**Background**

A coastal unit searches harbours and approaches for mines and wrecks from small boats without a crane. It needs an autonomous underwater vehicle: a long, propeller-driven craft that swims survey lines alone, records sonar and video, and surfaces for a satellite fix and a radio link. A small workshop will build ten a year.

**Goals**

- Cruise at 3 knots and reach 5 knots, with the propeller at 2,000 rpm or less.
- Run for 10 hours at a mean electrical draw of 210 W.
- Carry the unit's sensors: two side-scan arrays, each 522 mm long and 36 mm wide; a 700 kHz obstacle sonar, 64 mm in diameter, looking ahead; a downward camera and lamp; a Doppler log.
- If the main supply or the computer fails, float up and report its position for 48 hours.
- Be trimmed for sea or fresh water without opening dry spaces.

**Constraints**

- Work at 200 m; survive 300 m. Protection is IP68, in sea water.
- Stow within 2.3 m length, 0.35 m width and 0.55 m height, antennas and deck protection fitted.
- Weigh 80 kg at most. Two people carry it, and each carrying point takes 520 N upward.
- Survive being set down on a flat deck without damage to the steering surfaces.
- On deck, hands are kept from the propeller. Any shield that stays ashore comes off without tools.
- The supply is 48 V nominal, to suit the unit's charging equipment.
- Works cost of the mechanical parts is at most €30,000 per vehicle, with all tooling paid off over the first ten.

**Design reasoning**

## What depth, speed and carrying ask

At 300 m the sea presses with 1,025 × 9.81 × 300 = 3.0 MPa. At 5 knots (2.57 m/s) a 230 mm body with its fittings drags about ½ × 1,025 × 2.57² × 0.0415 × 0.35 = 49 N. I estimate 1.5 N m at 1,200 rpm for that, or 188 W at the shaft. By the cube law, 3 knots takes about 41 W, so most of the 210 W is left for electronics and losses. A 70 kg vehicle puts 70 × 9.81 / 2 × 1.5 = 515 N on each handle in a snatch, which agrees with the 520 N asked.

## The battery sets the diameter

Thirteen lithium-polymer cells give 13 × 3.7 = 48 V, and at 45 Ah they hold 2.16 kWh. A second energy section of the same length would make the vehicle 2.47 m long, over the limit, so everything goes into one.

The cells stand on edge in a folded aluminium channel. With foam between them the stack is 175.2 mm wide, and the channel's lower corners reach 106.3 mm from the axis. A bore of 107.5 mm radius clears them, and a 7.5 mm wall brings the hull to 230 mm. The foam lets the stack swell by 14.7 mm, a tenth of the cells' thickness, before it is squeezed to half. Milled acetal end plates and four M4 rods hang the pack on a joint ring.

## Short tubes, stiffened by their joints

One tube over the 1,348 mm parallel body would give easy lines but poor buckling strength. With a 6.0 mm wall, 2.6E(t/D)^2.5/(L/D) gives 3.4 MPa, barely above the load. Four tubes of at most 442 mm, with a ring at each joint, give about 10 MPa. Hoop stress at the thinnest place between the seats, also 6.0 mm, is 3.0 × 115 / 6.0 = 58 MPa, against a yield of about 276 MPa for 6061-T6. Steel would weigh 2.9 times as much at the same wall, and still 1.5 times as much at half the wall, which is about what a countersunk M5 head needs.

Each joint is a stepped spigot with two O-rings a side. Three M5 screws a side sit 8 mm from the rim, outside the seals, in blind threads. The tubes are turned, milled for their ports, hard anodised and painted; walls are 12 mm around most fittings, which leaves 8 to 11.4 mm of thread under their cut seats. The foremost tube is cut from hollow bar, so the Doppler log's pocket has a solid 14 mm floor and needs no weld. Threads and screw seats stay bare, so the screws bond the hull to three zinc anodes.

## An X tail with fins that give way

The fin tips lie about 206 mm from the axis. As an upright cross they would be 412 mm wide; as an X they fit in 294 mm. The lower tips still hang 32 mm below the hull. Rigid fins would carry the tail's weight on deck: 172 N each, or about 150 MPa in a 9.45 mm shaft before any impact. I choose EPDM rubber of 90 Shore A, moulded onto a steel sleeve that ends 67 mm short of the tip. The fin folds until the hull lands; I estimate 120 MPa in the shaft, still to be tested.

A fin needs an estimated 0.7 N m. Its servo, through bronze gears of 36 and 24 teeth, is rated at 1.1 N m at the fin. The 2.5 N m peak puts 2.5 / 0.018 = 139 N on a tooth. Each gear's teeth are cut 0.15 mm thin, so the fin has about 1° of play; that tolerates error in the servo core's position.

Each 10 mm shaft runs in a ball bearing and an acetal bush in its own cartridge. At 300 m the sea pushes it inward with 237 N, which the bearing passes to a circlip.

## A direct drive that comes out from aft

A geared motor could be smaller, but its mesh would add noise that the sonar can hear. A frameless motor of 64 mm diameter gives 1.8 N m directly. Two seals rated at 40 bar, with grease between them, close the 12 mm shaft. Pressure and thrust together push it forward with 341 + 50 = 391 N. The 6201 bearing takes this, with a static rating of about 3 kN, and the forward 6000 bearing floats. Four screws free the cartridge with shaft, rotor and seals, while the stator stays.

The propeller is sintered nylon, 200 mm in diameter, driven by a cross pin. Housings are turned aluminium; the shaft is turned and ground stainless steel with a chromed seal track.

## A nose the sonar looks through

The nose floods, so it carries no pressure. Its ABS tip is an even 4.8 mm thick: three half waves at 700 kHz. A €15,000 mould would add €1,500 to each of the first ten vehicles, so the nose is turned and milled from bar. Behind it, a 22 mm aluminium bulkhead closes the dry hull. Sail, handles and tail fairings are sintered nylon for the same reason; only the fins, at forty a year, get a simple mould.

## Floating level and coming home

Brass plates low in the hull are set once. Stainless plates and shims under the flooded nose and on the motor housing change the trim with the dry hull shut. The nose carries three plates a side; the thick bulkhead stands in for two more. I estimate 0.65 kg of reserve buoyancy in the sea, and 0.3 kg in fresh water with all the stainless plates off and two more shims a side in the nose. A separate 75 Wh battery feeds the strobe at 1 W and the radio at a mean 0.3 W: 58 hours before losses.

The centre of gravity should lie 4.8 mm below that of buoyancy, for a righting moment of 70 × 9.81 × 0.0048 = 3.3 N m at most. That is little against the propeller's torque, so the fins must cancel it under way, and the controller limits it to 1 N m at a standstill.

## Handles and the deck guard

The fore handle's grip bar is about 15 × 16 mm over a 99 mm opening. Taken as simply supported, it sees 24 MPa at 520 N; sintered PA12 yields at about 45. Flanged steel sleeves keep screw preload off the nylon.

The guard is a smoked acrylic ring between two clear acrylic discs, all in two halves. The blades lie nearly 40 mm inside, where a hand could reach them from astern through an open ring. The aft disc closes it, and is glued on last, once the propeller is in place. Acetal clamps seat in a groove round the motor housing. A rubber latch opens by hand, the lower half swings down and the upper lifts off.

## Wiring and assembly

Most electronics ride on laser-cut trays with sawn rails, screwed to one ring and guided by pins into the next. The tubes slide off over them. Leads from a tube's wall end within reach of its mouth, and most of those that cross a joint have a spare turn. The battery's four connectors differ in size, so none can be swapped. The fin cartridges go into the tail first, then the servos and the drive, then the sections from the tail forward. A vacuum test follows through the nose plug, then sensors, fairings and fins.

## Check against the brief

- **200 m, surviving 300 m, IP68:** met at 300 m for the hull by the sums that follow, and still to be tested under pressure. The tubes have margin, even when the longer cells below stretch one to 586 mm and its buckling pressure falls to about 7.7 MPa. The flat bulkhead is the weak spot: with a freely turning edge the middle of a 16 mm plate would see 1.24 × 3.0 × (111/16)² = 179 MPa at 300 m, and the port there can double that locally, past the yield of 276 MPa. At 22 mm it sees 2 × 1.24 × 3.0 × (111/22)² = 189 MPa at the port; the added 0.5 kg comes off the ballast. Its stiff rim helps by an amount only a pressure test will show. The magnetic switch, the charge and data sockets, the vent valves, the side-scan arrays, the water probe, the strobe, the antennas and the moulded plugs are listed without a depth rating, so types rated for 300 m must be specified.
- **Stowage:** met, at 2.03 × 0.294 × 0.475 m with the fins at zero; turned by 30° they make it 0.33 m wide and 0.49 m high.
- **Mass:** met, at 70 kg. The longer cells below bring it to about 76.5 kg, and the stronger guard adds to that; the total must be worked out again and checked on the scales.
- **Carrying, 520 N:** met by calculation, with 24 MPa in the grip bar and at most about 134 N on a handle screw for a lift at the grip's middle.
- **3 and 5 knots below 2,000 rpm:** to be tested; the motor has 1.8 N m for an estimated 1.5.
- **10 hours at 210 W:** missed in service. A new pack drained fully gives 10.3 hours, but a reserve of a tenth leaves 9.3, and aged cells give less. With a fifth lost to age it needs longer cells of 2,100 / (48.1 × 0.9 × 0.8) = 61 Ah. With their channel and 154 mm more tube, 40 mm of it empty for buoyancy, they bring the vehicle to about 2.18 m and 76.5 kg, so handles and trim must be worked out again.
- **48 V supply and sensors:** met, at 13 × 3.7 = 48 V, with arrays of 522 × 36 mm, a 64 mm sonar, and places for camera, lamp and log. Charging ends at 13 × 4.2 = 54.6 V; whether the unit's equipment gives that must be asked.
- **48 hours of position reports, and trim in both waters:** to be tested in a tank, but the 48 hours are missed in service. With a fifth lost to age the reserve battery gives only 75 × 0.8 / 1.3 = 46 hours before losses: it must be larger, or the strobe must draw less.
- **Setting down on deck:** missed with the guard on, and to be tested with it off. Its ring reaches 15 mm below the hull and would land before it. To stay on, the guard must be made of thicker polycarbonate and bear half the weight in a snatch, 76.5 × 9.81 / 2 × 1.5 = 563 N with the longer cells. Its thickness, clamps and hinge have to be worked out for that.
- **Propeller shield:** met in a cradle, where the guard leaves no gap wider than 4 mm and comes off without tools. On a flat deck it is missed, as the guard must come off before the vehicle is set down.
- **Cost:** not costed. The turned nose, the printed fairings and the single simple mould serve it, but the mechanical parts and a tenth of the tooling must be priced against the €30,000 before release.

The model that follows has neither the longer cells, the stronger guard nor the longer-lasting reserve supply yet. They must be worked out and drawn, and the vehicle tried by hand, on a flat deck and at 3.0 MPa, before its release.

design.py (build123d, millimetres) builds the pieces and their assembly, and ends with product, the parts list, where each made piece names the folder of its shop programs. Its other words: bodies: what moves as one, the first standing still; joins: how the copies of a body hold; joints: a tree, each at 0 in the pose drawn; after: joints that move first; holds_by: the pair that keeps a setting, or hand, or load; couples: gears, screws, belts and cables; cables: drawn only; order: each copy with the way it comes from, and how far; show: about six seconds of the product at work; yearly: how many are made in a year; spec: the ratings, loads, sizes and flows of such a product; drives: what moves each axis; balances: it walks, flies, swims or balances. Part 1 of 5:

FILE: design.py
"""Stations (x) run forward from the middle of the vehicle. Heights (z) are counted from the hull's axis
and angles round the hull from the top toward starboard."""

import math
from functools import cache
from typing import NamedTuple

from build123d import *


# ---- Hull
R = 115
AXIS_Z = 147.2  # the tips of the two lower fins touch z = 0; ashore it lies in a cradle
TAIL_SEAM, AFT_SEAM, MID_SEAM, FORE_SEAM, NOSE_SEAM = -578, -263, 172, 615, 770
LAP_SEAM, LAP_WIDTH, LAP_DEPTH, LAP_BREAK = -145, 0.5, 0.5, 0.2  # a fine seam round the energy section, cut as a groove
EDGE_BREAK, NOTCH_BREAK = 0.3, 0.5  # chamfers on the cut edges that a hand meets; a notch's lies level, and thins to 0.2 as the skin falls away
NOSE_ARCS = ((650, 10), (320, 24), (70, 84))  # radius, and the slope at which each ends; a shallow cap closes the tip
TAIL_ARC = 1000  # the tail's outline is one arc
THIN_R, ENERGY_R, THICK_R = 108.5, 107.5, 103  # bores: where a tube is thinned, of the energy tube, and of the ported tubes
THIN_LENGTH = 120  # the energy tube is thinned this far from both ends, the payload tube from its aft end
PAYLOAD_RELIEF, TAIL_RELIEF = (493, 544, THIN_R), (-694, -664, 95)  # from, to and radius; the weight saved goes into the bilge as ballast

# ---- Hull joints: a stepped spigot with two O-rings of 3.5 cord, screwed outside the seals
# Threads, countersinks and the seats of anodes and screw heads are masked and stay bare, so that the screws bond all wet aluminium to the anodes.
# Every O-ring on a spigot is 2.5 to 4 % smaller than its groove's root, and is drawn stretched onto it.
BAND = 3
MOUTH_R, SEAL_R = 110, 109
MOUTH_DEPTH, LEAD_IN, SEAT_DEPTH = 14, 3, 33
MOUTH_PLAY, SEAL_PLAY = 0.1, 0.08
SPIGOT, SPIGOT_BORE_R, SPIGOT_LEAD = 32, 103.5, 2
HULL_GROOVES, HULL_GROOVE_WIDTH, HULL_GROOVE_R = (18, 24.7), 4.7, 106.2
WEB, WEB_R = 14, 90  # half the length of a ring's inner web, and its bore
WEB_HOLE_R, ROD_ANGLES, TRIM_ANGLES = 95.5, (45, -45, 150, -150), (160, -160)
RAIL_R, RAIL_ANGLES = 95, {"aft": 105, "payload": 125}
JOINT_SCREW_X, JOINT_ANGLES, SUNK = 8, (0, 120, 240), 0.2
# A pin in each spigot enters a slot in the rim before the O-rings bite
CLOCK_X, CLOCK_ANGLE, CLOCK_PIN, CLOCK_SEAT, CLOCK_SLOT = 11, 180, (3, 8), 3.2, (13, 3.3)
# Two levers part a joint at these notches. Draw clamps in the holes behind them shut it, or 0.25 bar of vacuum through the vent plug
PRY_ANGLES, PRY_NOTCH, RIM_CUT, DRAW_X, DRAW_D = (150, 330), (3, 16), 5.6, 9, 6
BOND_T = 0.5  # a serrated washer as it is pressed flat; it bites into the head and the bare seat of each cap screw of the tail
RINGS = (TAIL_SEAM, AFT_SEAM, MID_SEAM, FORE_SEAM)

# ---- Nose
COLLAR_R, COLLAR_PLAY, COLLAR_BORE_R, COLLAR_LENGTH, BULKHEAD_WALL = 111.7, 0.25, 97, 32, 22
NOSE_BORE, NOSE_POCKETS = ((803, 109), (895, 97)), ((910, 91), (965, 66))  # station and radius
WINDOW_T, WINDOW_BLEND = 4.8, 12  # the tip is a dome of even wall, three half waves of the obstacle sonar's 700 kHz in ABS
NOSE_SCREW_X, NOSE_SCREW_ANGLES = 778, (17, 90, 150, -17, -90, -150)
FLUOROMETER_X, FLUOROMETER_SEAT = 934, 11
NOSE_VENT_X, SAIL_VENT_X, AIR_VENT_D = 812, -422, 5  # air leaves the nose through the handle, and the sail under the satellite antenna
SHELF_Z, SHELF_WIDTH, SHELF_END, SHELF_UP, SHELF_DOWN, SHELF_T, SHELF_BEND = 20, 70, 918, 50, -36, 3, 4
CAMERA_X, CAMERA_D, CAMERA_LENGTH = 832, 50, 116
LAMP_X, LAMP_D, LAMP_LENGTH = 886, 38, 102
LOOKOUT_Z, LOOKOUT_D, LOOKOUT_LENGTH = -10, 64, 48  # the obstacle sonar
SENSOR_SCREW_Y, SHELF_SCREW_Y, SHELF_SCREW_Z, SHELF_LEAD_D = 14, 24, 40, 12
NOSE_LEADS_Y, NOSE_LEADS_Z, DEPTH_PORT, ANODE = (-45, -15, 15, 45), 66, (-55, 30), (55, 30)

# ---- Fittings on the hull
SAIL_NOSE, SAIL_TAPER, SAIL_END, SAIL_HALF, SAIL_TOP, SAIL_WALL, SAIL_DECK = -360, -522, -592, 25, 190, 3, 5
SAIL_FLAT, SAIL_FEET, SAIL_SCREW_Z, FOOT_T, FOOT_HEIGHT = 114, (-515, -441), 131, 12, 25
AERIALS = {"Radio whip": -538, "Wireless whip": -497, "Strobe": -460, "Satellite antenna": -390}
MAST_LEADS_X = (-533, -496, -461, -390)
MODEM_X, MODEM_D, MODEM_SEAT, MODEM_TOP = -328, 46, 112, 196
SWITCH_X, SWITCH_ANGLE, SWITCH_D, SWITCH_SEAT = -432, 45, 38, 113
SOCKETS_X, SOCKET_ANGLE, SOCKET_D, SOCKET_SEAT, SOCKET_HEIGHT, LANYARD_X = (-434, -378), 90, 32, 113.5, 15, -406
VENT_X, VENT_D, VENT_SEAT = -114, 20, 113.5
TRACKER_X, TRACKER_D, TRACKER_TOP = 688, 62, 184
FLANGE_D, FLANGE_Z, FLANGE_T, FLANGE_BOSS, FLANGE_PITCH, NECK_D, NECK_END = 108, 118, 6, 10, 32.5, 24, 104
CREST_X, CREST_TOP, CREST_T, CREST_FOOT, CREST_FOOT_WIDTH = (500, 545, 596, 654), 168, 22, (478, 596), 40
CREST_SCREWS, PROBE_X, PROBE_LEAD_X, PROBE_LEAD_SEAT = ((486, 0), (574, 7.5), (574, -7.5)), 617, 553, 114.4
CREST_SIDE_SCREW, SATELLITE_SCREW = (638, 148), (-72, 12)  # station and height; bearing from ahead and height over the sail
HANDLE_T, HANDLE_FOOT_T, HANDLE_FOOT_WIDTH, HANDLE_SCREW_ANGLE, HANDLE_HEEL = 16, 4.5, 44, 7, 3
SLEEVE_D, SLEEVE_BORE, SLEEVE_FLANGE, SLEEVE_PLAY = 7, 5.3, (11, 1), 0.2  # flanged sleeves keep the screws' preload off the nylon
FORE_HANDLE_X, FORE_HANDLE_TOP, FORE_HANDLE_FOOT, FORE_GRIP = (721, 836, 867), 183, (744, 872), (784.5, 154.5, 99, 27)
FORE_HANDLE_SCREWS = (762, 795, 851)  # the aft pair lies over the joint's screw band
AFT_HANDLE_X, AFT_HANDLE_TOP, AFT_HANDLE_FOOT, AFT_GRIP = (-748, -632, -606), 174, (-776, -600), (-680, 140, 102, 34)
AFT_HANDLE_SCREWS = (-752, -688, -625)  # the aft pair passes through the tail fairing
ARRAY_X, ARRAY_ANGLE, ARRAY_WIDTH, ARRAY_FACE_R = (178, 700), 116, 36, 134
ARRAY_PLUG_X, ARRAY_PLUG, ARRAY_SEAT, ARRAY_SOCKET = 445, (10, 10), 111, (28, 3)  # each array plugs into a flush socket as it is laid on
CARRIER_X, CARRIER_HALF, CARRIER_T, CARRIER_CORNER, CARRIER_SCREW_ANGLE = (175, 768), 21, 3, 8, 15
CARRIER_SCREWS, ARRAY_SCREWS = (312, 562), (200, 360, 520, 680)
LOG_X, LOG_POCKET_D, LOG_FLOOR, KEEL_Z, KEEL_CORNER = 692.5, 74, -82, -68, 12  # the Doppler log's pocket in the fore tube's keel
LOG_D, LOG_HEIGHT, LOG_SCREW_PITCH, LOG_STEM_D = 70, 30, 20, 12
LOG_VENT_Z, LOG_VENT_D = -90, 6  # air leaves the pocket to both flanks, 15 mm over the transducers and just under the arrays' carriers

# ---- Tail
FAIRING_X, FAIRING_WALL, FAIRING_PLAY, FAIRING_DRAIN_X = (-940, -698), 3, 0.2, -790
UNDER = FAIRING_WALL + FAIRING_PLAY
FAIRING_LAP = 10  # each half is sintered as a deck and a side, and bonded along a half lap
FAIRING_SCREWS = ((-728, 30), (-712, 30), (-734, 15), (-734, -15), (-728, -30), (-728, -60), (-728, -120))  # one half
TAIL_END, TAIL_BORE_R, TAIL_ROOM_R, CORE_SEAT_X, CORE_SEAT_R, CORE_SCREW_R = -758, 82, 100, -650, 88, 94
MOUNT_SPIGOT, MOUNT_FLANGE, MOUNT_FLANGE_R, MOUNT_SCREW_R = 18, 9, 93.5, 88
MOUNT_FLOOR, MOTOR_FACE, MOTOR_END = -830, -845, -958
MOTOR_R, MOTOR_FLANGE_R, MOTOR_FLANGE, MOTOR_SCREW_R, MOTOR_PILOT_R, MOTOR_PILOT = 40, 52, 8, 46, 33, 12
MOTOR_RIM_R, RIM_HOLE_R, TAIL_ANODE, TAIL_ANODE_ANGLES, TAIL_STUD_ANGLES = 61, 55, (26, 12), (60, -60), (120, -120)
STATOR_X, STATOR_R, ROTOR_R, AIR_GAP, END_TURNS, ROTOR_SEAT_R = (-913, -869), 32, 19, 0.5, 7, 7
THRUST_X, FORE_BEARING_X, MOTOR_LEAD_Z = -939, -857, -23
THRUST_SEAT_R, THRUST_FLANGE_R, THRUST_SCREW_R, THRUST_SCREW_ANGLES, COVER_T = 28, 39, 32.5, (45, 135, 225, 315), 3
# Each moving seal is a pair packed with grease. The outer one lies on a back-up ring that rests on a step, the inner one on a wall
SHAFT_D, SHAFT_SEALS_D, SHAFT_SEAL_T, BACKUP_T, BACKUP_PLAY = 12, (22, 24), 5, 2, 0.3
RETAINER_SCREW_R, COVER_SCREW_R, ENCODER_SCREW_Y = 21, 17, 15
SHAFT_X, HUB_X, DRIVE_PIN_X = (-1003, -833), (-990, -963), -967
DRIVE_PIN_D, DRIVE_PIN_LENGTH = 4, 24
PROPELLER_PITCH, BLADE_X, BLADE_TURN = 150, -978, 5
BLADE = ((14, 24, 10), (35, 30, 8), (55, 42, 5.5), (74, 52, 4), (86, 49, 3.2), (95, 35, 2.6), (100, 14, 2))  # radius, chord, thickness
GUARD_X, GUARD_R, GUARD_T, GUARD_GAP = (-1026, -960), 130, 5, 2
CLAMP_X, CLAMP_R, CLAMP_HOLE_R, CLAMP_HOLES = (-955, -943), 74, 58, (0, 56, -56)
CLAMP_BORE_R, CLAMP_FLARE, CLAMP_LEAD, GUARD_DOWEL = 37, 20, 1.5, 8  # the clamp's flared mouth finds a chamfered groove, and a dowel clocks it
HINGE_AT, HINGE_SCREWS, HINGE_OPEN = (117, -22), ((88, 10), (116, 10)), 144
HINGE_PLAN = ((80, 3), (102, 3), (108, -31), (126, -31), (126, 17), (80, 17))
LATCH_Y, LATCH_PIVOT, LATCH_SCREW_Y, KEEPER_Z, KEEPER_D, LATCH_STRETCH, LATCH_OPEN = -98, (-14, 6), 13, 9, 8, 0.5, 90
STRAP, STRAP_END, STRAP_GRIP = (16, 6), 23, (36, 5)
BUMPER_ANGLES, BUMPER_WIDTH, BUMPER_T = (92, 146), 9, 6

# ---- Fins and their drives; heights run along each fin's shaft
FIN_X, FIN_ANGLES, FIN_TRAVEL, FIN_GAP, FIN_SCREW_Z = -722, (45, 135, 225, 315), 30, 2, 127
FIN_ROOT, FIN_TIP = (80, 34, 117, 16), (215, 16, 104, 11)  # height, leading edge, chord, thickness
FIN_TIP_LINE = ((20, 206), (-88, 188))
PORT_D, PORT_SEAT, CARTRIDGE_D, CARTRIDGE_TOP, CARTRIDGE_END, CARTRIDGE_SCREW_Y = 25, 91, 42, 95, 67, 17
FIN_BEARING_Z, FIN_WALL_Z, FIN_SEALS_D, FIN_SEAL_T = 70, (78.5, 81), (16, 18), 4
FIN_SHAFT_D, FIN_SHAFT_Z, STOCK_Z, STOCK_D = 10, (54, 137.5), 101, 9.45  # the seals pass the screw hole on the thinner stock
BUSH_LENGTH, BUSH_GRIP, BUSH_PLAY, BOSS_D, BOSS_TOP = 8, 0.08, 0.16, 24, 99
TANG_Z, TANG_D, TANG_FLATS, TANG_PLAY = 131.5, 7, 5, 0.03  # two flats drive a steel sleeve in the fin
TANG_SLEEVE_Z, TANG_SLEEVE_D, TANG_SLEEVE_BORE = (108, 138), 12, 9.5  # above it the fin is rubber alone
FIN_SEAT_Y, FIN_SEAT_D = 5.6, 6.4  # the cross screw's head bears on the sleeve
MODULE, FOLLOWER_TEETH, LEADER_TEETH, BACKLASH, GEAR_Z, GEAR_FACE, SET_SCREW_Z = 1, 36, 24, 0.15, 54, 6, 63.3
SERVO_X = MODULE * (FOLLOWER_TEETH + LEADER_TEETH) / 2
SERVO_CASE, SERVO_Z, SERVO_OFFSET, SERVO_TAB_Z, SERVO_HOLES, HUB_SCREW_R = (40, 20, 26), 22, 10, 38, (48, 10), 7
CORE_LENGTH, CORE_BORE, CORE_COLLAR_D, CORE_INSERT_R, CORE_PLATE_T, CORE_PLATE_R = 62, 28, 34, 40, 3, 72

# ---- Battery: 13 lithium-polymer cells on edge in a channel
CELLS, CELL, CELL_X, FLOOR_Z, TAB, TAB_Z = 13, (320, 11, 100), -191, -59, (16, 0.4, 24), 27
SWELL_PAD, SWELL_GAP = (310, 92, 2.5), 2.3  # before it is down to half its thickness, the fitted foam gives 14.7 mm more, a tenth of the cells' thickness
PACK_X, END_PLATE_T, END_PLATE_R, CHANNEL_T, CHANNEL_BEND, PAD = (-221, 135), 10, 103.1, 3, 6, 2
TENON, TENON_WIDTH, MORTISE, WALL_TAB, WALL_TABS, LID_EDGE, WALL_OPEN = 5, 40, 3.4, 20, 5, 4, 1.5
STOP_SCREW_Y, PACK_ROD, TAP_HOLE = 50, 435, 3
# Both main leads are crimped in terminals 7 mm behind the tabs; the negative one rises past its cell's other tab in a rigid duct.
LEAD_D, LEAD_BACK, TERMINAL_D, DUCT_D, DUCT_WALL = 4, 7, 6, 7, 1
# Place on the end plate, thread, pitch and the plug's diameter. No plug fits another's connector, and each lies 11 mm or more inside the ring's web.
FEEDS = {"Battery": ((-15, 61), 20, 1.5, 28), "Supply": ((17, 59), 16, 1.5, 22), "Network": ((43, 56), 12, 1, 16), "Gauge": ((-44, 55), 8, 1, 12)}

# ---- Chassis and trim
RAIL, TRAY_T, TRAY_HALF, TRAY_AFT_GAP, TRAY_FORE_GAP, TRAY_SCREWS = 10, 3, {"aft": 97, "payload": 83}, 8, 3, 4
TONGUE_END, TONGUE_HALF = 730, 70  # the payload tray reaches through the inner ring, to where a hand reaches its plugs
RAIL_Y = {bay: RAIL_R * math.sin(math.radians(angle)) for bay, angle in RAIL_ANGLES.items()}
RAIL_Z = {bay: RAIL_R * math.cos(math.radians(angle)) for bay, angle in RAIL_ANGLES.items()}
TRAY_Z = {bay: z + RAIL / 2 + TRAY_T for bay, z in RAIL_Z.items()}
GUIDE_D, GUIDE_PLAY, GUIDE_SHANK, GUIDE_LENGTH, GUIDE_POINT = 5.5, 0.05, (4, 8), 13, 6
# The ballast inside is set once; it hangs on the ring ahead of the battery.
TRIM_T, TRIM_R, TRIM_TOP, TRIM_PLATES, TRIM_ROD = 8, 102, -72, 4, 110
# The trim under the fairings is changed with the hull shut. Without its guard the vehicle floats level in the sea with 0.65 kg in reserve,
# and in fresh water, without these plates but with two more shims a side, with 0.3 kg. In the sea its centre of gravity lies 4.8 mm under that of buoyancy,
# and one shim is 1.7 degrees of pitch.
WET_T, NOSE_PLATES, TAIL_PLATES, SHIM_T, SHIMS = 10, 3, 3, 1, 5
STUD, NOSE_STUD_LENGTH, STUD_SEAT = 50, 70, 7
NOSE_TRIM_R, NOSE_TRIM_CORNER, NOSE_STUD = 96.5, (28, -42), (50, -60)
TAIL_TRIM_R, TAIL_TRIM_ARC = 63.5, 160
BOARD_T, BOARD_CORNER, STANDOFF = 1.6, 2, 10
POWER_BOARD, POWER_BOARD_AT, TAIL_BOARD, TAIL_BOARD_Z, BOARD_HOLE_EDGE = (100, 70), (-500, -48), (84, 50), 43, 4.5
THERMAL_PAD, THERMAL_PAD_AT = (36, 38, 7.5), (5, -13.5)  # squeezed to 7 under the power board's FETs, it leads their heat into the tray
LEAK_BOARD, LEAK_HOLE_Y, LEAK_HOLE_Z, LEAK_BOARD_Z = (38, 22), 14, -94.5, -88.5
POWER_PLUGS = {"battery": (-43, -14), "charge": (-43, 15), "drive": (43, -15), "24 V": (41, 3), "12 V": (41, 12), "servo": (41, 21),
               "switch": (-12, 29), "stop": (14, 29)}
TAIL_PLUGS = {"supply": (-36, -4), "bus": (35, 0), "drive": (22, 20), "leak": (-20, 18),
              "servo 1": (-24, -17), "servo 2": (-8, -17), "servo 3": (8, -17), "servo 4": (24, -17)}
LEAK_PLUG = (0, 5)


class Unit(NamedTuple):
    """A bought electronics unit on end flanges, with keyed sockets on its lid."""

    on: str
    x: float
    y: float
    turn: float
    size: tuple
    sockets: int


UNITS = {
    "Payload converter": Unit("aft tray", -420, -48, 90, (56, 38, 16), 3),
    "Computer converter": Unit("aft tray", -375, -48, 90, (56, 38, 16), 3),
    "Servo converter": Unit("aft tray", -330, -48, 90, (56, 38, 16), 3),
    "Radio unit": Unit("aft tray", -525, 44, 90, (66, 50, 28), 5),
    "Modem unit": Unit("aft tray", -462, 44, 90, (66, 56, 30), 2),
    "Computer": Unit("aft tray", -362, 42, 0, (96, 90, 46), 12),
    "Junction block": Unit("aft tray", -292, 0, 90, (140, 22, 14), 17),
    "Reserve battery": Unit("underside", -474, -40, 0, (112, 70, 22), 1),
    "Reserve controller": Unit("underside", -375, 40, 90, (72, 57, 14), 6),
    "Sensor converter": Unit("payload tray", 216, 0, 90, (56, 38, 16), 2),
    "Inertial unit": Unit("payload tray", 315, 0, 0, (110, 90, 66), 1),
    "Sonar unit": Unit("payload tray", 461, 0, 0, (140, 110, 42), 3),
    "Transponder": Unit("payload tray", 569, 0, 90, (100, 50, 30), 2),
    "Input module": Unit("payload tray", 645, 0, 90, (100, 40, 22), 6),
    "Payload hub": Unit("payload tray", 700, 0, 90, (120, 56, 30), 12),
    "Battery protection": Unit("lid", -40, -36, 0, (110, 56, 14), 5),
    "Motor drive": Unit("core plate", 0, -43, 0, (60, 42, 16), 4),
}
UNIT_FLANGE, UNIT_FLANGE_T, UNIT_SOCKET_D, UNIT_SOCKET_HEIGHT, SOCKET_ROW, ROW_PITCH = 8, 3, 8, 6, 8, 11
UNIT_FOOT_D, UNIT_FOOT = 7, 2.5  # the units under the tray stand on feet, clear of the screws that come through it

COARSE = {3: 0.5, 4: 0.7, 5: 0.8, 8: 1.25}
CLEARANCE = {3: 3.4, 4: 4.5, 5: 5.5}
COUNTERSINK = {3: 6.72, 4: 8.96, 5: 11.2}  # heads of ISO 10642
STEMS = {10: (1, 12), 16: (1.5, 20)}  # through-hull threads M10 x 1 and M16 x 1.5: pitch, and the bore of the O-ring
BEARINGS = {"6900": (10, 13.8, 22, 6), "6000": (10, 15.1, 26, 8), "6201": (12, 18.4, 32, 10)}  # bore, inner ring, outside, width
JOURNAL = 0.005  # on the radius: a bearing's inner ring is pressed on, m5
SIDES, FOUR = (1, -1), (1, 2, 3, 4)
ON_FLOOR = (Align.CENTER, Align.CENTER, Align.MIN)
HANGING = (Align.CENTER, Align.CENTER, Align.MAX)
FORWARD, AFT, FLIP = Rot(0, 90, 0), Rot(0, -90, 0), Rot(180, 0, 0)
ACROSS = Location(Plane.YZ)  # stands a flat piece across the hull, its face forward and its y up


# ---------------------------------------------------------------- The skin, and places on it
def polar(r, angle):
    return r * math.cos(math.radians(angle)), r * math.sin(math.radians(angle))


def nose_arcs():
    """Centre, radius and last slope of each of the nose's tangent arcs."""
    x, r, slope, arcs = NOSE_SEAM, R, 0, []
    for radius, end in (*NOSE_ARCS, (None, 90)):
        radius = radius or r / polar(1, slope)[0]
        centre = x - polar(radius, slope)[1], r - polar(radius, slope)[0]
        x, r, slope = centre[0] + polar(radius, end)[1], centre[1] + polar(radius, end)[0], end
        arcs.append((centre, radius, end))
    return arcs


def skin(x):
    """The hull's radius at a station."""
    if x < TAIL_SEAM:
        return tail_line(x, 0)[1]
    for (centre_x, centre_r), radius, end in nose_arcs():
        if NOSE_SEAM < x < centre_x + polar(radius, end)[1]:
            return centre_r + math.sqrt(radius**2 - (x - centre_x) ** 2)
    return R


def radial(x, angle, r):
    """A place at that station, angle and radius; its z points outward."""
    return Pos(x, 0, 0) * Rot(angle, 0, 0) * Pos(0, 0, r)


def on_skin(x, angle, lift=0.0):
    """A place on the skin, or lifted off it; its z is square to the skin."""
    return radial(x, angle, skin(x)) * Rot(0, -math.degrees(math.atan((skin(x + 0.5) - skin(x - 0.5)))), 0) * Pos(0, 0, lift)


def axial(x, angle, r, way=FORWARD):
    """A place on a face across the hull; its z points forward or aft."""
    return radial(x, angle, r) * way


def tail_line(x, lift):
    """Station and radius of the tail's outline, offset by lift."""
    return x, R - TAIL_ARC + math.sqrt((TAIL_ARC + lift) ** 2 - (x - TAIL_SEAM) ** 2)


def nose_line(lift):
    """The nose's outline from the seam to the tip, offset by lift."""
    ends = [(x + polar(radius + lift, end)[1], round(r + polar(radius + lift, end)[0], 9), radius + lift) for (x, r), radius, end in nose_arcs()]
    return [(NOSE_SEAM, R + lift), *ends]


@cache
def skin_body(end, lift=0.0):
    """The solid inside the skin of the nose or of the tail, with a length of the parallel hull."""
    nose = Turned([(MID_SEAM, R + lift), *nose_line(lift)], [(MID_SEAM, 0)])
    tail = Turned([tail_line(MOTOR_END, lift), (TAIL_SEAM, R + lift, TAIL_ARC + lift), (AFT_SEAM, R + lift)])
    return turned(nose if end == "nose" else tail).rotate(Axis.X, -90)


# ---------------------------------------------------------------- Turned outlines and holes
class Turned(NamedTuple):
    """Outside and bore as (along, radius) from end to end; a third number makes that stretch an arc.
    Grooves are (from, to, root radius); those in the bore have a fourth entry, the bore's radius."""

    outside: list
    inside: list = []
    grooves: list = []
    axis: str = "X"

    def shifted(self, origin):
        move = lambda line: [(p[0] - origin, *p[1:]) for p in line]
        return Turned(move(self.outside), move(self.inside), [(a - origin, b - origin, *r) for a, b, *r in self.grooves], self.axis)


def half_section(form):
    """The face that, revolved, gives a turned form."""
    inside = form.inside or [(form.outside[0][0], 0), (form.outside[-1][0], 0)]
    with BuildSketch() as sketch:
        with BuildLine():
            for a, b in zip(form.outside, form.outside[1:]):
                if len(b) > 2:
                    RadiusArc(a[:2], b[:2], b[2])
                else:
                    Line(a[:2], b[:2])
            Polyline(form.outside[-1][:2], *inside[::-1], form.outside[0][:2])
        make_face()
        for start, end, root, *bore in form.grooves:
            with Locations((start, root)):
                Rectangle(end - start, root - bore[0] + 0.5 if bore else 6, align=(Align.MIN, Align.MAX if bore else Align.MIN), mode=Mode.SUBTRACT)
    return (Plane.XY if form.axis == "X" else Plane.ZX).from_local_coords(sketch.sketch)


class Bore(NamedTuple):
    """A hole that goes in at a place, along its -z. depth runs to the end of the full diameter."""

    at: Location
    d: float
    depth: float
    thread: float = 0
    pitch: float = 0
    tapped: float = 0
    sink: float = 0
    reamed: bool = False
    flat: bool = False


def tapped(at, size, grip, pitch=None):
    """A blind thread for a screw that goes in by grip."""
    pitch = pitch or COARSE[size]
    length = round(grip + 1.6 * pitch, 1)
    return Bore(at, size - pitch, round(length + 1.6 * pitch, 1), size, pitch, length)


def tapped_through(at, size, wall, pitch=None):
    pitch = pitch or COARSE[size]
    return Bore(at, size - pitch, wall + 4.5 * pitch, size, pitch, wall + 2.5 * pitch)


def clear(at, size, wall, sunk=None):
    return Bore(at, CLEARANCE[size], wall + 0.5, sink=0 if sunk is None else COUNTERSINK[size] + 2 * sunk)


def spot_face(at, d, rise):
    """A flat round seat at a place, cut from rise above it."""
    return Bore(at * Pos(0, 0, rise), d, rise, flat=True)


def moved(holes, origin):
    return [h._replace(at=Pos(-origin, 0, 0) * h.at) for h in holes]


def cutters(holes):
    """The room that each hole takes."""
    rooms = []
    for h in holes:
        r, mouth = h.d / 2, max(h.thread, h.d) / 2
        line = [(h.sink / 2 + 0.5, 0.5), (mouth, mouth - h.sink / 2)] if h.sink else [(mouth, 0.5)]
        line += [(mouth, -h.tapped), (r, -h.tapped)] if h.thread else []
        line += [(r, -h.depth), (0, -h.depth - (0 if h.flat else 0.6 * r)), (0, 0.5)]
        rooms.append(h.at * Solid.revolve(Face(Wire.make_polygon([(x, 0, z) for x, z in line])), 360, Axis.Z))
    return rooms


def turned(form, holes=()):
    """A piece that is turned, and then drilled."""
    with BuildPart() as part:
        revolve(half_section(form), Axis.X if form.axis == "X" else Axis.Z)
        if holes:
            add(cutters(holes), mode=Mode.SUBTRACT)
    return part.part


def mirrored(line, about):
    return [(2 * about - p[0], *p[1:]) for p in reversed(line)]


# ---------------------------------------------------------------- Hull sections
def socket(x):
    """The bore at a section's aft end, which takes a joint ring."""
    return [(x, MOUTH_R + 0.5), (x + 0.5, MOUTH_R), (x + MOUTH_DEPTH, MOUTH_R), (x + MOUTH_DEPTH + LEAD_IN, SEAL_R), (x + SEAT_DEPTH, SEAL_R)]


def spigot(x):
    """The outside of a ring's forward spigot."""
    band, seal = MOUTH_R - MOUTH_PLAY, SEAL_R - SEAL_PLAY
    return [(x, band), (x + MOUTH_DEPTH - 0.5, band), (x + MOUTH_DEPTH + LEAD_IN - 0.7, seal), (x + SPIGOT - 1.2, seal), (x + SPIGOT, seal - 0.5)]


def tube(length, bore, thin_aft=False, thin_fore=False):
    end = lambda thin: socket(0) + ([(SEAT_DEPTH, THIN_R), (THIN_LENGTH, THIN_R), (THIN_LENGTH, bore)] if thin else [(SEAT_DEPTH, bore)])
    rim = [(0, R - EDGE_BREAK), (EDGE_BREAK, R)]
    return Turned(rim + mirrored(rim, length / 2), end(thin_aft) + mirrored(end(thin_fore), length / 2))


def rim_holes(x, way):
    """The holes for the joint screws and the draw clamps, in a rim from which the section runs that way."""
    return [*[clear(radial(x + way * JOINT_SCREW_X, angle, R), 5, R - MOUTH_R, SUNK) for angle in JOINT_ANGLES],
            *[Bore(radial(x + way * DRAW_X, angle, R), DRAW_D, RIM_CUT, sink=DRAW_D + 2 * EDGE_BREAK) for angle in PRY_ANGLES]]


def joint_holes(start, end):
    return rim_holes(start, 1) + rim_holes(end, -1)


def rim_notch(angle, wider=0):
    """The plan of the clocking slot or of a pry notch; half of it lies beyond the rim."""
    with BuildSketch() as notch:
        if angle == CLOCK_ANGLE:
            SlotOverall(2 * (CLOCK_SLOT[0] + wider), CLOCK_SLOT[1] + 2 * wider)
        else:
            RectangleRounded(2 * (PRY_NOTCH[0] + wider), PRY_NOTCH[1] + 2 * wider, 2 + wider)
    return notch.face()


def notch_room(angle):
    """The room that a notch takes under the skin, flared at its mouth."""
    flare = 2 * NOTCH_BREAK
    with BuildPart() as room:
        extrude(Pos(0, 0, -NOTCH_BREAK) * rim_notch(angle, flare), 2 * flare, dir=(0, 0, 1))
        chamfer(room.faces().sort_by(Axis.Z)[0].edges(), flare)
        extrude(rim_notch(angle), RIM_CUT, dir=(0, 0, -1))
    return room.part


def rims(form):
    return form.outside[0][0], form.outside[-1][0]


def hull_section(form, holes, stations):
    """A turned section with its holes, and with notches in the rims at those stations."""
    notches = [radial(x, angle, R) * notch_room(angle) for x in stations for angle in (CLOCK_ANGLE, *PRY_ANGLES)]
    with BuildPart() as part:
        revolve(half_section(form), Axis.X)
        add(notches, mode=Mode.SUBTRACT)
        add(cutters(holes), mode=Mode.SUBTRACT)
    return part.part


def port(at, size, wall, d, rise):
    """The seat and the thread for a through-hull fitting."""
    return [spot_face(at, d + 1, rise), tapped_through(at, size, wall, STEMS[size][0])]


AFT_TUBE_X = (TAIL_SEAM + BAND / 2, AFT_SEAM - BAND / 2)
ENERGY_TUBE_X = (AFT_SEAM + BAND / 2, MID_SEAM - BAND / 2)
PAYLOAD_TUBE_X = (MID_SEAM + BAND / 2, FORE_SEAM)
FORE_TUBE_X = (FORE_SEAM, NOSE_SEAM)
TAIL_FRONT = TAIL_SEAM - BAND / 2
WALL = R - THICK_R

MAST_LEADS = [radial(x, 0, SAIL_FLAT) for x in MAST_LEADS_X]
MODEM_AT = radial(MODEM_X, 0, MODEM_SEAT)
SWITCH_AT = radial(SWITCH_X, SWITCH_ANGLE, SWITCH_SEAT)
SOCKETS_AT = [radial(x, SOCKET_ANGLE, SOCKET_SEAT) for x in SOCKETS_X]
LANYARD_AT = radial(LANYARD_X, SOCKET_ANGLE, R)
SAIL_FLAT_WIDTH = 32
AFT_TUBE = tube(AFT_TUBE_X[1] - AFT_TUBE_X[0], THICK_R)
AFT_TUBE_HOLES = moved(joint_holes(*AFT_TUBE_X), AFT_TUBE_X[0])
AFT_TUBE_PORTS = moved([
    *[tapped_through(at, 10, SAIL_FLAT - THICK_R, 1) for at in MAST_LEADS],
    *[tapped(radial(x, 0, SAIL_FLAT), 4, 30 - FOOT_HEIGHT) for x in SAIL_FEET],
    *port(MODEM_AT, 16, MODEM_SEAT - THICK_R, MODEM_D, R - MODEM_SEAT),
    *port(SWITCH_AT, 16, SWITCH_SEAT - THICK_R, SWITCH_D, R - SWITCH_SEAT),
    *[hole for at in SOCKETS_AT for hole in port(at, 16, SOCKET_SEAT - THICK_R, SOCKET_D, R - SOCKET_SEAT)],
    tapped(LANYARD_AT, 4, 6),
], AFT_TUBE_X[0])


def sail_flat():
    """One flat under the sail seats its sockets and feet"""
    with BuildSketch(Plane.XY.offset(SAIL_FLAT)) as flat:
        with Locations(((MAST_LEADS_X[0] + MAST_LEADS_X[-1]) / 2 - AFT_TUBE_X[0], 0)):
            SlotCenterToCenter(MAST_LEADS_X[-1] - MAST_LEADS_X[0], SAIL_FLAT_WIDTH)
    return flat.sketch


def make_aft_tube():
    with BuildPart() as part:
        add(hull_section(AFT_TUBE, AFT_TUBE_HOLES + AFT_TUBE_PORTS, rims(AFT_TUBE)))
        extrude(sail_flat(), 2, dir=(0, 0, 1), mode=Mode.SUBTRACT)
    return part.part


VENT_AT = radial(VENT_X, 0, VENT_SEAT)
LAP_X = LAP_SEAM - ENERGY_TUBE_X[0]
ENERGY_TUBE = tube(ENERGY_TUBE_X[1] - ENERGY_TUBE_X[0], ENERGY_R, True, True)._replace(grooves=[(LAP_X, LAP_X + LAP_WIDTH, R - LAP_DEPTH)])
ENERGY_TUBE_HOLES = moved(joint_holes(*ENERGY_TUBE_X), ENERGY_TUBE_X[0])
ENERGY_TUBE_PORTS = moved(port(VENT_AT, 10, VENT_SEAT - ENERGY_R, VENT_D, R - VENT_SEAT), ENERGY_TUBE_X[0])


def make_energy_tube():
    with BuildPart() as part:
        add(hull_section(ENERGY_TUBE, ENERGY_TUBE_HOLES + ENERGY_TUBE_PORTS, rims(ENERGY_TUBE)))
        chamfer([e for e in part.edges().filter_by(GeomType.CIRCLE) if abs(e.radius - R) < 0.01 and abs(e.arc_center.X - LAP_X) < 2 * LAP_WIDTH], LAP_BREAK)
    return part.part


PROBE_LEAD_AT = radial(PROBE_LEAD_X, 0, PROBE_LEAD_SEAT)
ARRAY_SOCKETS_AT = [radial(ARRAY_PLUG_X, side * ARRAY_ANGLE, ARRAY_SEAT) for side in SIDES]
CARRIER_SCREWS_AT = [radial(x, side * ARRAY_ANGLE + turn * CARRIER_SCREW_ANGLE, R) for side in SIDES for x in CARRIER_SCREWS for turn in SIDES]
CARRIER_ENDS_AT = [radial(NOSE_SEAM - JOINT_SCREW_X, side * ARRAY_ANGLE + turn * CARRIER_SCREW_ANGLE, R) for side in SIDES for turn in SIDES]
PAYLOAD_TUBE = tube(PAYLOAD_TUBE_X[1] - PAYLOAD_TUBE_X[0], THICK_R, True)._replace(
    grooves=[(*[x - PAYLOAD_TUBE_X[0] for x in PAYLOAD_RELIEF[:2]], PAYLOAD_RELIEF[2], THICK_R)])
PAYLOAD_TUBE_HOLES = moved([
    *joint_holes(*PAYLOAD_TUBE_X),
    *[tapped(at, 4, 8 - CARRIER_T) for at in CARRIER_SCREWS_AT],
    *[tapped(radial(x, angle, R), 4, 10 - HANDLE_FOOT_T) for x, angle in CREST_SCREWS],
], PAYLOAD_TUBE_X[0])
PAYLOAD_TUBE_PORTS = moved([
    *port(PROBE_LEAD_AT, 10, PROBE_LEAD_SEAT - THICK_R, 18, R - PROBE_LEAD_SEAT),
    *[hole for at in ARRAY_SOCKETS_AT for hole in port(at, 16, ARRAY_SEAT - THICK_R, ARRAY_SOCKET[0], R - ARRAY_SEAT)],
], PAYLOAD_TUBE_X[0])


def make_payload_tube():
    return hull_section(PAYLOAD_TUBE, PAYLOAD_TUBE_HOLES + PAYLOAD_TUBE_PORTS, rims(PAYLOAD_TUBE))


def handle_screws(stations):
    return [on_skin(x, side * HANDLE_SCREW_ANGLE) for x in stations for side in SIDES]


FLANGE_SCREWS_XY = [(a * FLANGE_PITCH, b * FLANGE_PITCH) for a in SIDES for b in SIDES]
FLANGE_SEAT_Z = 109.2  # of the small seats on which the flange's threads start
LOG_AT = Pos(LOG_X, 0, LOG_FLOOR) * FLIP
LOG_STEM, LOG_SCREWS_XY = KEEL_Z - LOG_FLOOR, [(a * LOG_SCREW_PITCH, b * LOG_SCREW_PITCH) for a in SIDES for b in SIDES]
LOG_VENT_MOUTH = math.ceil(math.sqrt(R**2 - (LOG_VENT_Z + LOG_VENT_D / 2) ** 2))
LOG_POCKET = spot_face(LOG_AT, LOG_POCKET_D, R + LOG_FLOOR)
FORE_STOCK_R = -KEEL_Z - 2
FORE_TUBE = tube(FORE_TUBE_X[1] - FORE_TUBE_X[0], FORE_STOCK_R)
FORE_TUBE_HOLES = moved([
    *joint_holes(*FORE_TUBE_X),
    *[clear(at, 5, R - MOUTH_R) for at in handle_screws(FORE_HANDLE_SCREWS[:1])],
    *[clear(at, 4, R - MOUTH_R) for at in CARRIER_ENDS_AT],
    Bore(LOG_AT, LOG_STEM_D, LOG_STEM + 2, sink=LOG_STEM_D + 1.5, reamed=True),
    *[tapped(LOG_AT * Pos(x, y, 0), 4, 6) for x, y in LOG_SCREWS_XY],
    *[Bore(Pos(LOG_X, 0, LOG_VENT_Z) * Rot(turn, 0, 0) * Pos(0, 0, LOG_VENT_MOUTH), LOG_VENT_D, LOG_VENT_MOUTH - LOG_D / 2) for turn in (90, -90)],
], FORE_TUBE_X[0])
FORE_TUBE_PORTS = moved([
    Bore(radial(TRACKER_X, 0, R), NECK_D, WALL + 3, sink=NECK_D + 3, reamed=True),
    *[spot_face(Pos(TRACKER_X + x, y, FLANGE_SEAT_Z), 7, 3) for x, y in FLANGE_SCREWS_XY],
    *[tapped(Pos(TRACKER_X + x, y, FLANGE_SEAT_Z), 4, 5.2) for x, y in FLANGE_SCREWS_XY],
    LOG_POCKET,
], FORE_TUBE_X[0])


def keel_room(r):
    """The fore tube's bore, flat below"""
    with BuildSketch() as room:
        Circle(r)
        split(bisect_by=Plane.ZX.offset(KEEL_Z))
        fillet([v for v in room.vertices() if abs(v.Y - KEEL_Z) < 0.01], KEEL_CORNER)
    return Pos(SEAT_DEPTH, 0, 0) * ACROSS * room.face()


KEEL_LENGTH = FORE_TUBE_X[1] - FORE_TUBE_X[0] - 2 * SEAT_DEPTH


def make_fore_tube():
    """Cut from hollow bar, so that the Doppler log's pocket needs no weld."""
    with BuildPart() as part:
        add(hull_section(FORE_TUBE, FORE_TUBE_HOLES + FORE_TUBE_PORTS, rims(FORE_TUBE)))
        extrude(keel_room(THICK_R), KEEL_LENGTH, dir=(1, 0, 0), mode=Mode.SUBTRACT)
        skin_face = part.faces().sort_by(SortBy.AREA).filter_by(lambda f: f.geom_type == GeomType.CYLINDER and abs(f.radius - R) < 0.01)[-1]
        chamfer(max(skin_face.inner_wires(), key=lambda wire: wire.length).edges(), EDGE_BREAK)  # the pocket's mouth
    return part.part


def hull_grooves(x, way):
    return [(*sorted((x + way * u, x + way * (u + HULL_GROOVE_WIDTH))), HULL_GROOVE_R) for u in HULL_GROOVES]


def ring_form(band):
    half, end = band / 2, band / 2 + SPIGOT
    middle = [(-half, R), (half, R)] if band else []
    outside = mirrored(spigot(half), 0) + middle + spigot(half)[0 if band else 1:]
    bore = [(WEB - 0.5, WEB_R), (WEB, WEB_R + 0.5), (WEB, SPIGOT_BORE_R), (end - SPIGOT_LEAD, SPIGOT_BORE_R), (end, SPIGOT_BORE_R + SPIGOT_LEAD)]
    return Turned(outside, mirrored(bore, 0) + bore, hull_grooves(half, 1) + hull_grooves(-half, -1))


def ring_threads(*stations):
    return [tapped(radial(x, angle, MOUTH_R - MOUTH_PLAY), 5, 7.1) for x in stations for angle in JOINT_ANGLES]


def clock_place(x):
    return radial(x, CLOCK_ANGLE, MOUTH_R - MOUTH_PLAY)


def clock_holes(*stations):
    return [Bore(clock_place(x), CLOCK_PIN[0] - 0.02, CLOCK_SEAT + 1, reamed=True) for x in stations]


LEAK_SCREWS_AT = [Pos(-WEB, side * LEAK_HOLE_Y, LEAK_HOLE_Z) * AFT for side in SIDES]


def ring_holes(band):
    """The reamed holes take the screws of the rails ahead, or the guide pins of those behind."""
    return [*ring_threads(band / 2 + JOINT_SCREW_X, -band / 2 - JOINT_SCREW_X), *clock_holes(band / 2 + CLOCK_X, -band / 2 - CLOCK_X),
            *[clear(axial(-WEB, angle, WEB_HOLE_R, AFT), 4, 2 * WEB) for angle in ROD_ANGLES + TRIM_ANGLES],
            *[Bore(axial(-WEB, side * angle, RAIL_R, AFT), GUIDE_D, 2 * WEB + 2, sink=GUIDE_D + 0.6, reamed=True) for angle in RAIL_ANGLES.values() for side in SIDES],
            *[tapped(at, 3, 6) for at in LEAK_SCREWS_AT]]


@cache
def make_joint_ring():
    return turned(ring_form(BAND), ring_holes(BAND))


def make_inner_joint_ring():
    """The joint ring without a band, between two sections that stay together in service."""
    return turned(ring_form(0), ring_holes(0))


# ---------------------------------------------------------------- Nose
NOSE_SCREWS_AT = [on_skin(NOSE_SCREW_X, angle) for angle in NOSE_SCREW_ANGLES]
NOSE_LEADS = [Pos(NOSE_SEAM, y, NOSE_LEADS_Z) * FORWARD for y in NOSE_LEADS_Y]
DEPTH_AT, ANODE_AT = (Pos(NOSE_SEAM, *p) * FORWARD for p in (DEPTH_PORT, ANODE))
SHELF_SCREWS_AT = [Pos(NOSE_SEAM, side * SHELF_SCREW_Y, SHELF_SCREW_Z) * FORWARD for side in SIDES]
NOSE_STUDS_AT = [Pos(NOSE_SEAM, side * NOSE_STUD[0], NOSE_STUD[1]) * FORWARD for side in SIDES]
BULKHEAD = Turned(mirrored(spigot(0), 0) + [(0, COLLAR_R), (COLLAR_LENGTH - 1, COLLAR_R), (COLLAR_LENGTH, COLLAR_R - 1)],
                  [(-SPIGOT, SPIGOT_BORE_R), (-BULKHEAD_WALL, SPIGOT_BORE_R), (-BULKHEAD_WALL, 0), (0, 0), (0, COLLAR_BORE_R), (COLLAR_LENGTH, COLLAR_BORE_R)],
                  hull_grooves(0, -1))
VACUUM_AT = Pos(NOSE_SEAM, 0, 0) * FORWARD


def under(at, r):
    """The place where a hole from the skin meets a smaller radius."""
    return at * Pos(0, 0, r - math.hypot(at.position.Y, at.position.Z))


BULKHEAD_HOLES = moved([
    *ring_threads(NOSE_SEAM - JOINT_SCREW_X), *clock_holes(NOSE_SEAM - CLOCK_X),
    *[tapped(under(at, MOUTH_R - MOUTH_PLAY), 5, 9.4) for at in handle_screws(FORE_HANDLE_SCREWS[:1])],
    *[tapped(under(at, MOUTH_R - MOUTH_PLAY), 4, 8) for at in CARRIER_ENDS_AT],
    *[tapped_through(under(at, COLLAR_R), 5, COLLAR_R - COLLAR_BORE_R) for at in handle_screws(FORE_HANDLE_SCREWS[1:2])],
    *[tapped(under(at, COLLAR_R), 4, 6.8) for at in NOSE_SCREWS_AT],
    *[tapped_through(at, 10, BULKHEAD_WALL, 1) for at in (*NOSE_LEADS, DEPTH_AT, VACUUM_AT)],
    *[tapped(at, 4, 7) for at in SHELF_SCREWS_AT], tapped(ANODE_AT, 4, 7), *[tapped(at, 4, STUD_SEAT) for at in NOSE_STUDS_AT],
], NOSE_SEAM)


def make_nose_bulkhead():
    return turned(BULKHEAD, BULKHEAD_HOLES)


FLUOROMETER_AT = on_skin(FLUOROMETER_X, 0, -FLUOROMETER_SEAT)
NOSE_INSERTS_AT = handle_screws(FORE_HANDLE_SCREWS[2:])
NOSE = Turned(nose_line(0), [(NOSE_SEAM, COLLAR_R + COLLAR_PLAY + 0.5), (NOSE_SEAM + 0.5, COLLAR_R + COLLAR_PLAY), (NOSE_BORE[0][0], COLLAR_R + COLLAR_PLAY),
                             *NOSE_BORE, (NOSE_BORE[1][0], 0)]).shifted(NOSE_SEAM)
NOSE_ROOMS = moved([Bore(Pos(start, 0, 0) * AFT, 2 * r, end - start, flat=True)
                    for (start, _), (end, r) in zip((NOSE_BORE[1], *NOSE_POCKETS), NOSE_POCKETS)], NOSE_SEAM)
NOSE_PORTS = moved([
    *[Bore(radial(x, 180, R), d + 2, 32, flat=True) for x, d in ((CAMERA_X, CAMERA_D), (LAMP_X, LAMP_D))],  # camera and lamp look down
    spot_face(FLUOROMETER_AT, 21, FLUOROMETER_SEAT + 1), tapped_through(FLUOROMETER_AT, 10, 20, 1),
], NOSE_SEAM)
NOSE_HOLES = moved([*[clear(at, 4, 4) for at in NOSE_SCREWS_AT], *[Bore(at, SLEEVE_D + SLEEVE_PLAY, 4.5) for at in handle_screws(FORE_HANDLE_SCREWS[1:2])],
                    *[Bore(at, 6, 10) for at in handle_screws(FORE_HANDLE_SCREWS[2:])], Bore(on_skin(NOSE_VENT_X, 0), AIR_VENT_D, 8)], NOSE_SEAM)


def window_section():
    """Half of the room behind the sonar's window; x runs from the nose's seam."""
    start, r = NOSE_POCKETS[-1]
    with BuildSketch() as room:
        add(half_section(Turned(nose_line(-WINDOW_T), [(NOSE_SEAM, 0)]).shifted(NOSE_SEAM)))
        with Locations((start - NOSE_SEAM, 0)):
            Rectangle(R, r - 0.5, align=Align.MIN, mode=Mode.INTERSECT)
        fillet(room.vertices().group_by(Axis.Y)[-1].sort_by(Axis.X)[-1], WINDOW_BLEND)
    return room.sketch


def make_nose_fairing():
    """Flooded, and of plastic so that the obstacle sonar looks through it."""
    with BuildPart() as part:
        add(turned(NOSE, NOSE_ROOMS + NOSE_PORTS + NOSE_HOLES))
        revolve(window_section(), Axis.X, mode=Mode.SUBTRACT)
    return part.part


def make_nose_shelf():
    """A Z of sheet on the bulkhead: camera and lamp hang under it, and the obstacle sonar on its front"""
    length, t = SHELF_END - NOSE_SEAM, SHELF_T
    with BuildPart() as part:
        with BuildSketch(Plane.XZ) as side:
            Polygon((0, SHELF_UP), (0, SHELF_Z - t), (length - t, SHELF_Z - t), (length - t, SHELF_DOWN), (length, SHELF_DOWN),
                    (length, SHELF_Z), (t, SHELF_Z), (t, SHELF_UP), align=None)
            for x, z, r in ((0, SHELF_Z - t, t), (length, SHELF_Z, t), (t, SHELF_Z, 0), (length - t, SHELF_Z - t, 0)):
                fillet(side.vertices().sort_by_distance((x, z))[0], SHELF_BEND + r)
        extrude(amount=SHELF_WIDTH / 2, both=True)
        for x in (CAMERA_X, LAMP_X):
            with Locations((x - NOSE_SEAM, 0, SHELF_Z)):
                Hole(SHELF_LEAD_D / 2, 2 * t)
                with GridLocations(0, 2 * SENSOR_SCREW_Y, 1, 2):
                    Hole(CLEARANCE[4] / 2, 2 * t)
        with Locations(Pos(0, 0, SHELF_SCREW_Z) * FORWARD), GridLocations(0, 2 * SHELF_SCREW_Y, 1, 2):
            Hole(CLEARANCE[4] / 2, 2 * t)
        with Locations(Pos(length, 0, LOOKOUT_Z) * FORWARD), GridLocations(0, 2 * SHELF_SCREW_Y, 1, 2):
            Hole(CLEARANCE[4] / 2, 2 * t)
    return part.part

# ---------------------------------------------------------------- Sail, handles and what else stands on the hull
def sail_plan(inset):
    half, end = SAIL_HALF - inset, SAIL_END + 4 * inset
    with BuildSketch() as plan:
        with BuildLine():
            CenterArc((SAIL_NOSE - SAIL_HALF, 0), half, -90, 180)
            for side in SIDES:
                Line((SAIL_NOSE - SAIL_HALF, side * half), (SAIL_TAPER, side * half))
                TangentArc((SAIL_TAPER, side * half), (end, side * 3), tangent=(-1, 0))
            Line((end, 3), (end, -3))
        make_face()
    return plan.sketch


def make_sail():
    with BuildPart() as part:
        extrude(sail_plan(0), SAIL_TOP, dir=(0, 0, 1))
        chamfer(part.faces().sort_by(Axis.Z)[-1].edges(), 1.5)
        extrude(sail_plan(SAIL_WALL), SAIL_TOP - SAIL_DECK, dir=(0, 0, 1), mode=Mode.SUBTRACT)
        add(skin_body("tail", 0.3), mode=Mode.SUBTRACT)
        with Locations(*[(x, 0, SAIL_TOP) for x in AERIALS.values()]):
            Hole(5.2, 2 * SAIL_DECK)
        with Locations((SAIL_VENT_X, 0, SAIL_TOP)):
            Hole(AIR_VENT_D / 2, 2 * SAIL_DECK)
        with Locations(*[Pos(x, 0, SAIL_SCREW_Z) * Rot(90, 0, 0) for x in SAIL_FEET]):
            Hole(CLEARANCE[4] / 2, 2 * SAIL_HALF)
    return part.part.transformed(offset=(-SAIL_NOSE, 0, 0))


FOOT_WIDTH = 2 * (SAIL_HALF - SAIL_WALL) - 0.2
SAIL_FOOT_HOLES = [clear(Pos(0, 0, FOOT_HEIGHT), 4, FOOT_HEIGHT),
                   *[tapped(Pos(0, 0, SAIL_SCREW_Z - SAIL_FLAT) * Rot(turn, 0, 0) * Pos(0, 0, FOOT_WIDTH / 2), 4, 7) for turn in (90, -90)]]


@cache
def make_sail_foot():
    """A block on the hull that takes the sail's side screws"""
    with BuildPart() as part:
        Box(FOOT_T, FOOT_WIDTH, FOOT_HEIGHT, align=ON_FLOOR)
        add(cutters(SAIL_FOOT_HOLES), mode=Mode.SUBTRACT)
    return part.part


def foot_flange(end, plan):
    """A flange of even thickness that lies on the skin."""
    with BuildPart() as flange:
        extrude(Plane.XY.offset(60) * plan, 100, dir=(0, 0, 1))
        add(skin_body(end, HANDLE_FOOT_T), mode=Mode.INTERSECT)
    return flange.part


def foot_plan(stations):
    with BuildSketch() as plan:
        with Locations((sum(stations) / 2, 0)):
            RectangleRounded(stations[1] - stations[0], HANDLE_FOOT_WIDTH, 11)
    return plan.sketch


def handle(end, corners, grip, foot, screws, origin, *vents):
    """A rounded web with a hand hole, on a flange. corners: (x, z, radius)."""
    with BuildPart() as part:
        with BuildSketch(Plane.XZ) as side:
            Polygon(*[c[:2] for c in corners], align=None)
            for x, z, r in corners:
                if r:
                    fillet(side.vertices().sort_by_distance((x, z))[0], r)
            with Locations(grip[:2]):
                RectangleRounded(*grip[2:], 13, mode=Mode.SUBTRACT)
        extrude(amount=HANDLE_T / 2, both=True)
        fillet([e for f in part.faces().filter_by(Axis.Y) for e in f.edges()], 3.5)
        add(foot_flange(end, foot_plan(foot)))
        add(skin_body(end), mode=Mode.SUBTRACT)
        add(cutters([Bore(at * Pos(0, 0, HANDLE_FOOT_T), SLEEVE_D + SLEEVE_PLAY, HANDLE_FOOT_T + 1) for at in handle_screws(screws)] + list(vents)), mode=Mode.SUBTRACT)
    return part.part.transformed(offset=(-origin, 0, 0))


def make_fore_handle():
    aft, knee, toe = FORE_HANDLE_X
    over, heel = FLANGE_Z + FLANGE_T + 1, FORE_HANDLE_FOOT[0] + 2
    corners = [(aft, over, 4), (heel, over, HANDLE_HEEL), (heel, 90, 0), (toe + 7, 90, 0), (knee, FORE_HANDLE_TOP, 24), (aft, FORE_HANDLE_TOP, 5)]
    return handle("nose", corners, FORE_GRIP, FORE_HANDLE_FOOT, FORE_HANDLE_SCREWS, NOSE_SEAM, Bore(on_skin(NOSE_VENT_X, 0, 32), AIR_VENT_D, 34))


def make_aft_handle():
    aft, knee, toe = AFT_HANDLE_X
    corners = [(aft, 80, 0), (toe, 80, 0), (toe - 4, 152, 20), (knee, AFT_HANDLE_TOP, 30), (aft, AFT_HANDLE_TOP, 18)]
    return handle("tail", corners, AFT_GRIP, AFT_HANDLE_FOOT, AFT_HANDLE_SCREWS, TAIL_SEAM)


def flanged_sleeve(length):
    flange_d, flange_t = SLEEVE_FLANGE
    return Turned([(-length, SLEEVE_D / 2 - 0.2), (0.2 - length, SLEEVE_D / 2), (0, SLEEVE_D / 2), (0, flange_d / 2), (flange_t, flange_d / 2)],
                  [(-length, SLEEVE_BORE / 2), (flange_t, SLEEVE_BORE / 2)], axis="Z")


HANDLE_SLEEVE, FAIRING_SLEEVE, TAIL_SLEEVE = (flanged_sleeve(HANDLE_FOOT_T + under_foot) for under_foot in (0, 2.7, UNDER))
HINGE_SLEEVE = flanged_sleeve(GUARD_T + 0.3)


@cache
def make_handle_sleeve():
    return turned(HANDLE_SLEEVE)


@cache
def make_long_handle_sleeve():
    """Reaches through the nose fairing too, down to the bulkhead's collar"""
    return turned(FAIRING_SLEEVE)


@cache
def make_tail_handle_sleeve():
    """Reaches through the tail fairing, down to the housing"""
    return turned(TAIL_SLEEVE)


CREST_SIDE_SCREW_AT = Pos(CREST_SIDE_SCREW[0], -CREST_T / 2, CREST_SIDE_SCREW[1]) * Rot(90, 0, 0)


def make_crest():
    """The low fin behind the tracking transducer; it carries the water probe and hides its lead."""
    tip, shoulder, notch, front = CREST_X
    half, over = CREST_T / 2, FLANGE_Z + FLANGE_T + 1
    with BuildPart() as part:
        with BuildSketch(Plane.XZ):
            Polygon((tip - 15, 100), (notch, 100), (notch, over), (front, over), (front, CREST_TOP), (shoulder, CREST_TOP), (tip - 15, 106), align=None)
        extrude(amount=half, both=True)
        with BuildSketch():
            with BuildLine():
                for side in SIDES:
                    Line((front, side * half), (shoulder, side * half))
                    TangentArc((shoulder, side * half), (tip - 5, side * 2), tangent=(-1, 0))
                Line((tip - 5, 2), (tip - 5, -2))
                Line((front, half), (front, -half))
            make_face()
        extrude(amount=200, mode=Mode.INTERSECT)
        with BuildSketch(mode=Mode.PRIVATE) as plan:
            Polygon((CREST_FOOT[0], -9), (shoulder, -CREST_FOOT_WIDTH / 2), (CREST_FOOT[1] - 1, -CREST_FOOT_WIDTH / 2),
                    (CREST_FOOT[1] - 1, CREST_FOOT_WIDTH / 2), (shoulder, CREST_FOOT_WIDTH / 2), (CREST_FOOT[0], 9), align=None)
            fillet(plan.vertices(), 7)
        add(foot_flange("nose", plan.sketch))
        add(skin_body("nose"), mode=Mode.SUBTRACT)
        with Locations((PROBE_LEAD_X, 0, 100)):  # room for the socket and the probe's lead
            Cylinder(9.4, 36, align=ON_FLOOR, mode=Mode.SUBTRACT)
        with BuildSketch(Plane.XY.offset(100)):
            with Locations(((PROBE_LEAD_X + PROBE_X) / 2, 0)):
                SlotCenterToCenter(PROBE_X - PROBE_LEAD_X, 12)
        extrude(amount=CREST_TOP - 108, mode=Mode.SUBTRACT)
        with Locations((PROBE_X, 0, CREST_TOP)):
            Hole(5.1, 12)
        add(cutters([Bore(CREST_SIDE_SCREW_AT, 2.2, 15)]), mode=Mode.SUBTRACT)
        add(cutters([clear(radial(x, angle, R + HANDLE_FOOT_T), 4, HANDLE_FOOT_T) for x, angle in CREST_SCREWS]), mode=Mode.SUBTRACT)
    return part.part.transformed(offset=(-FORE_SEAM, 0, 0))


def make_tracker_saddle():
    with BuildPart() as part:
        Cylinder(FLANGE_D / 2 - 1, FLANGE_Z, align=ON_FLOOR)
        Cylinder(R, 2 * FLANGE_D, rotation=(0, 90, 0), mode=Mode.SUBTRACT)
        Hole(NECK_D / 2 + 0.3, 2 * R)
        with Locations(*FLANGE_SCREWS_XY):
            Hole(CLEARANCE[4] / 2, 2 * R)
    return part.part


FLANGE_TOP = FLANGE_Z + FLANGE_T + FLANGE_BOSS
NECK_GROOVE = (107.3, 110, NECK_D / 2 - 1.6)
FLANGE = Turned([(NECK_END, NECK_D / 2 - 0.6), (NECK_END + 1.5, NECK_D / 2 - 0.03), (FLANGE_Z, NECK_D / 2 - 0.03), (FLANGE_Z, FLANGE_D / 2),
                 (FLANGE_Z + FLANGE_T - 1, FLANGE_D / 2), (FLANGE_Z + FLANGE_T, FLANGE_D / 2 - 1), (FLANGE_Z + FLANGE_T, TRACKER_D / 2), (FLANGE_TOP, TRACKER_D / 2)],
                grooves=[NECK_GROOVE], axis="Z")
FLANGE_HOLES = [tapped_through(Pos(0, 0, FLANGE_TOP), 16, FLANGE_TOP - NECK_END, 1.5)._replace(tapped=12),
                *[clear(Pos(x, y, FLANGE_Z + FLANGE_T), 4, FLANGE_T, 0) for x, y in FLANGE_SCREWS_XY]]


def make_tracker_flange():
    return turned(FLANGE, FLANGE_HOLES)


# Station, angle from the middle, and diameter.
CARRIER_HOLES = [*[(x, turn * CARRIER_SCREW_ANGLE, CLEARANCE[4]) for x in (*CARRIER_SCREWS, NOSE_SEAM - JOINT_SCREW_X) for turn in SIDES],
                 (ARRAY_PLUG_X, 0, ARRAY_PLUG[0] + 1)]
CARRIER_SINKS = moved([clear(radial(x, 0, R) * FLIP, 3, CARRIER_T, 0.1) for x in ARRAY_SCREWS], CARRIER_X[0])
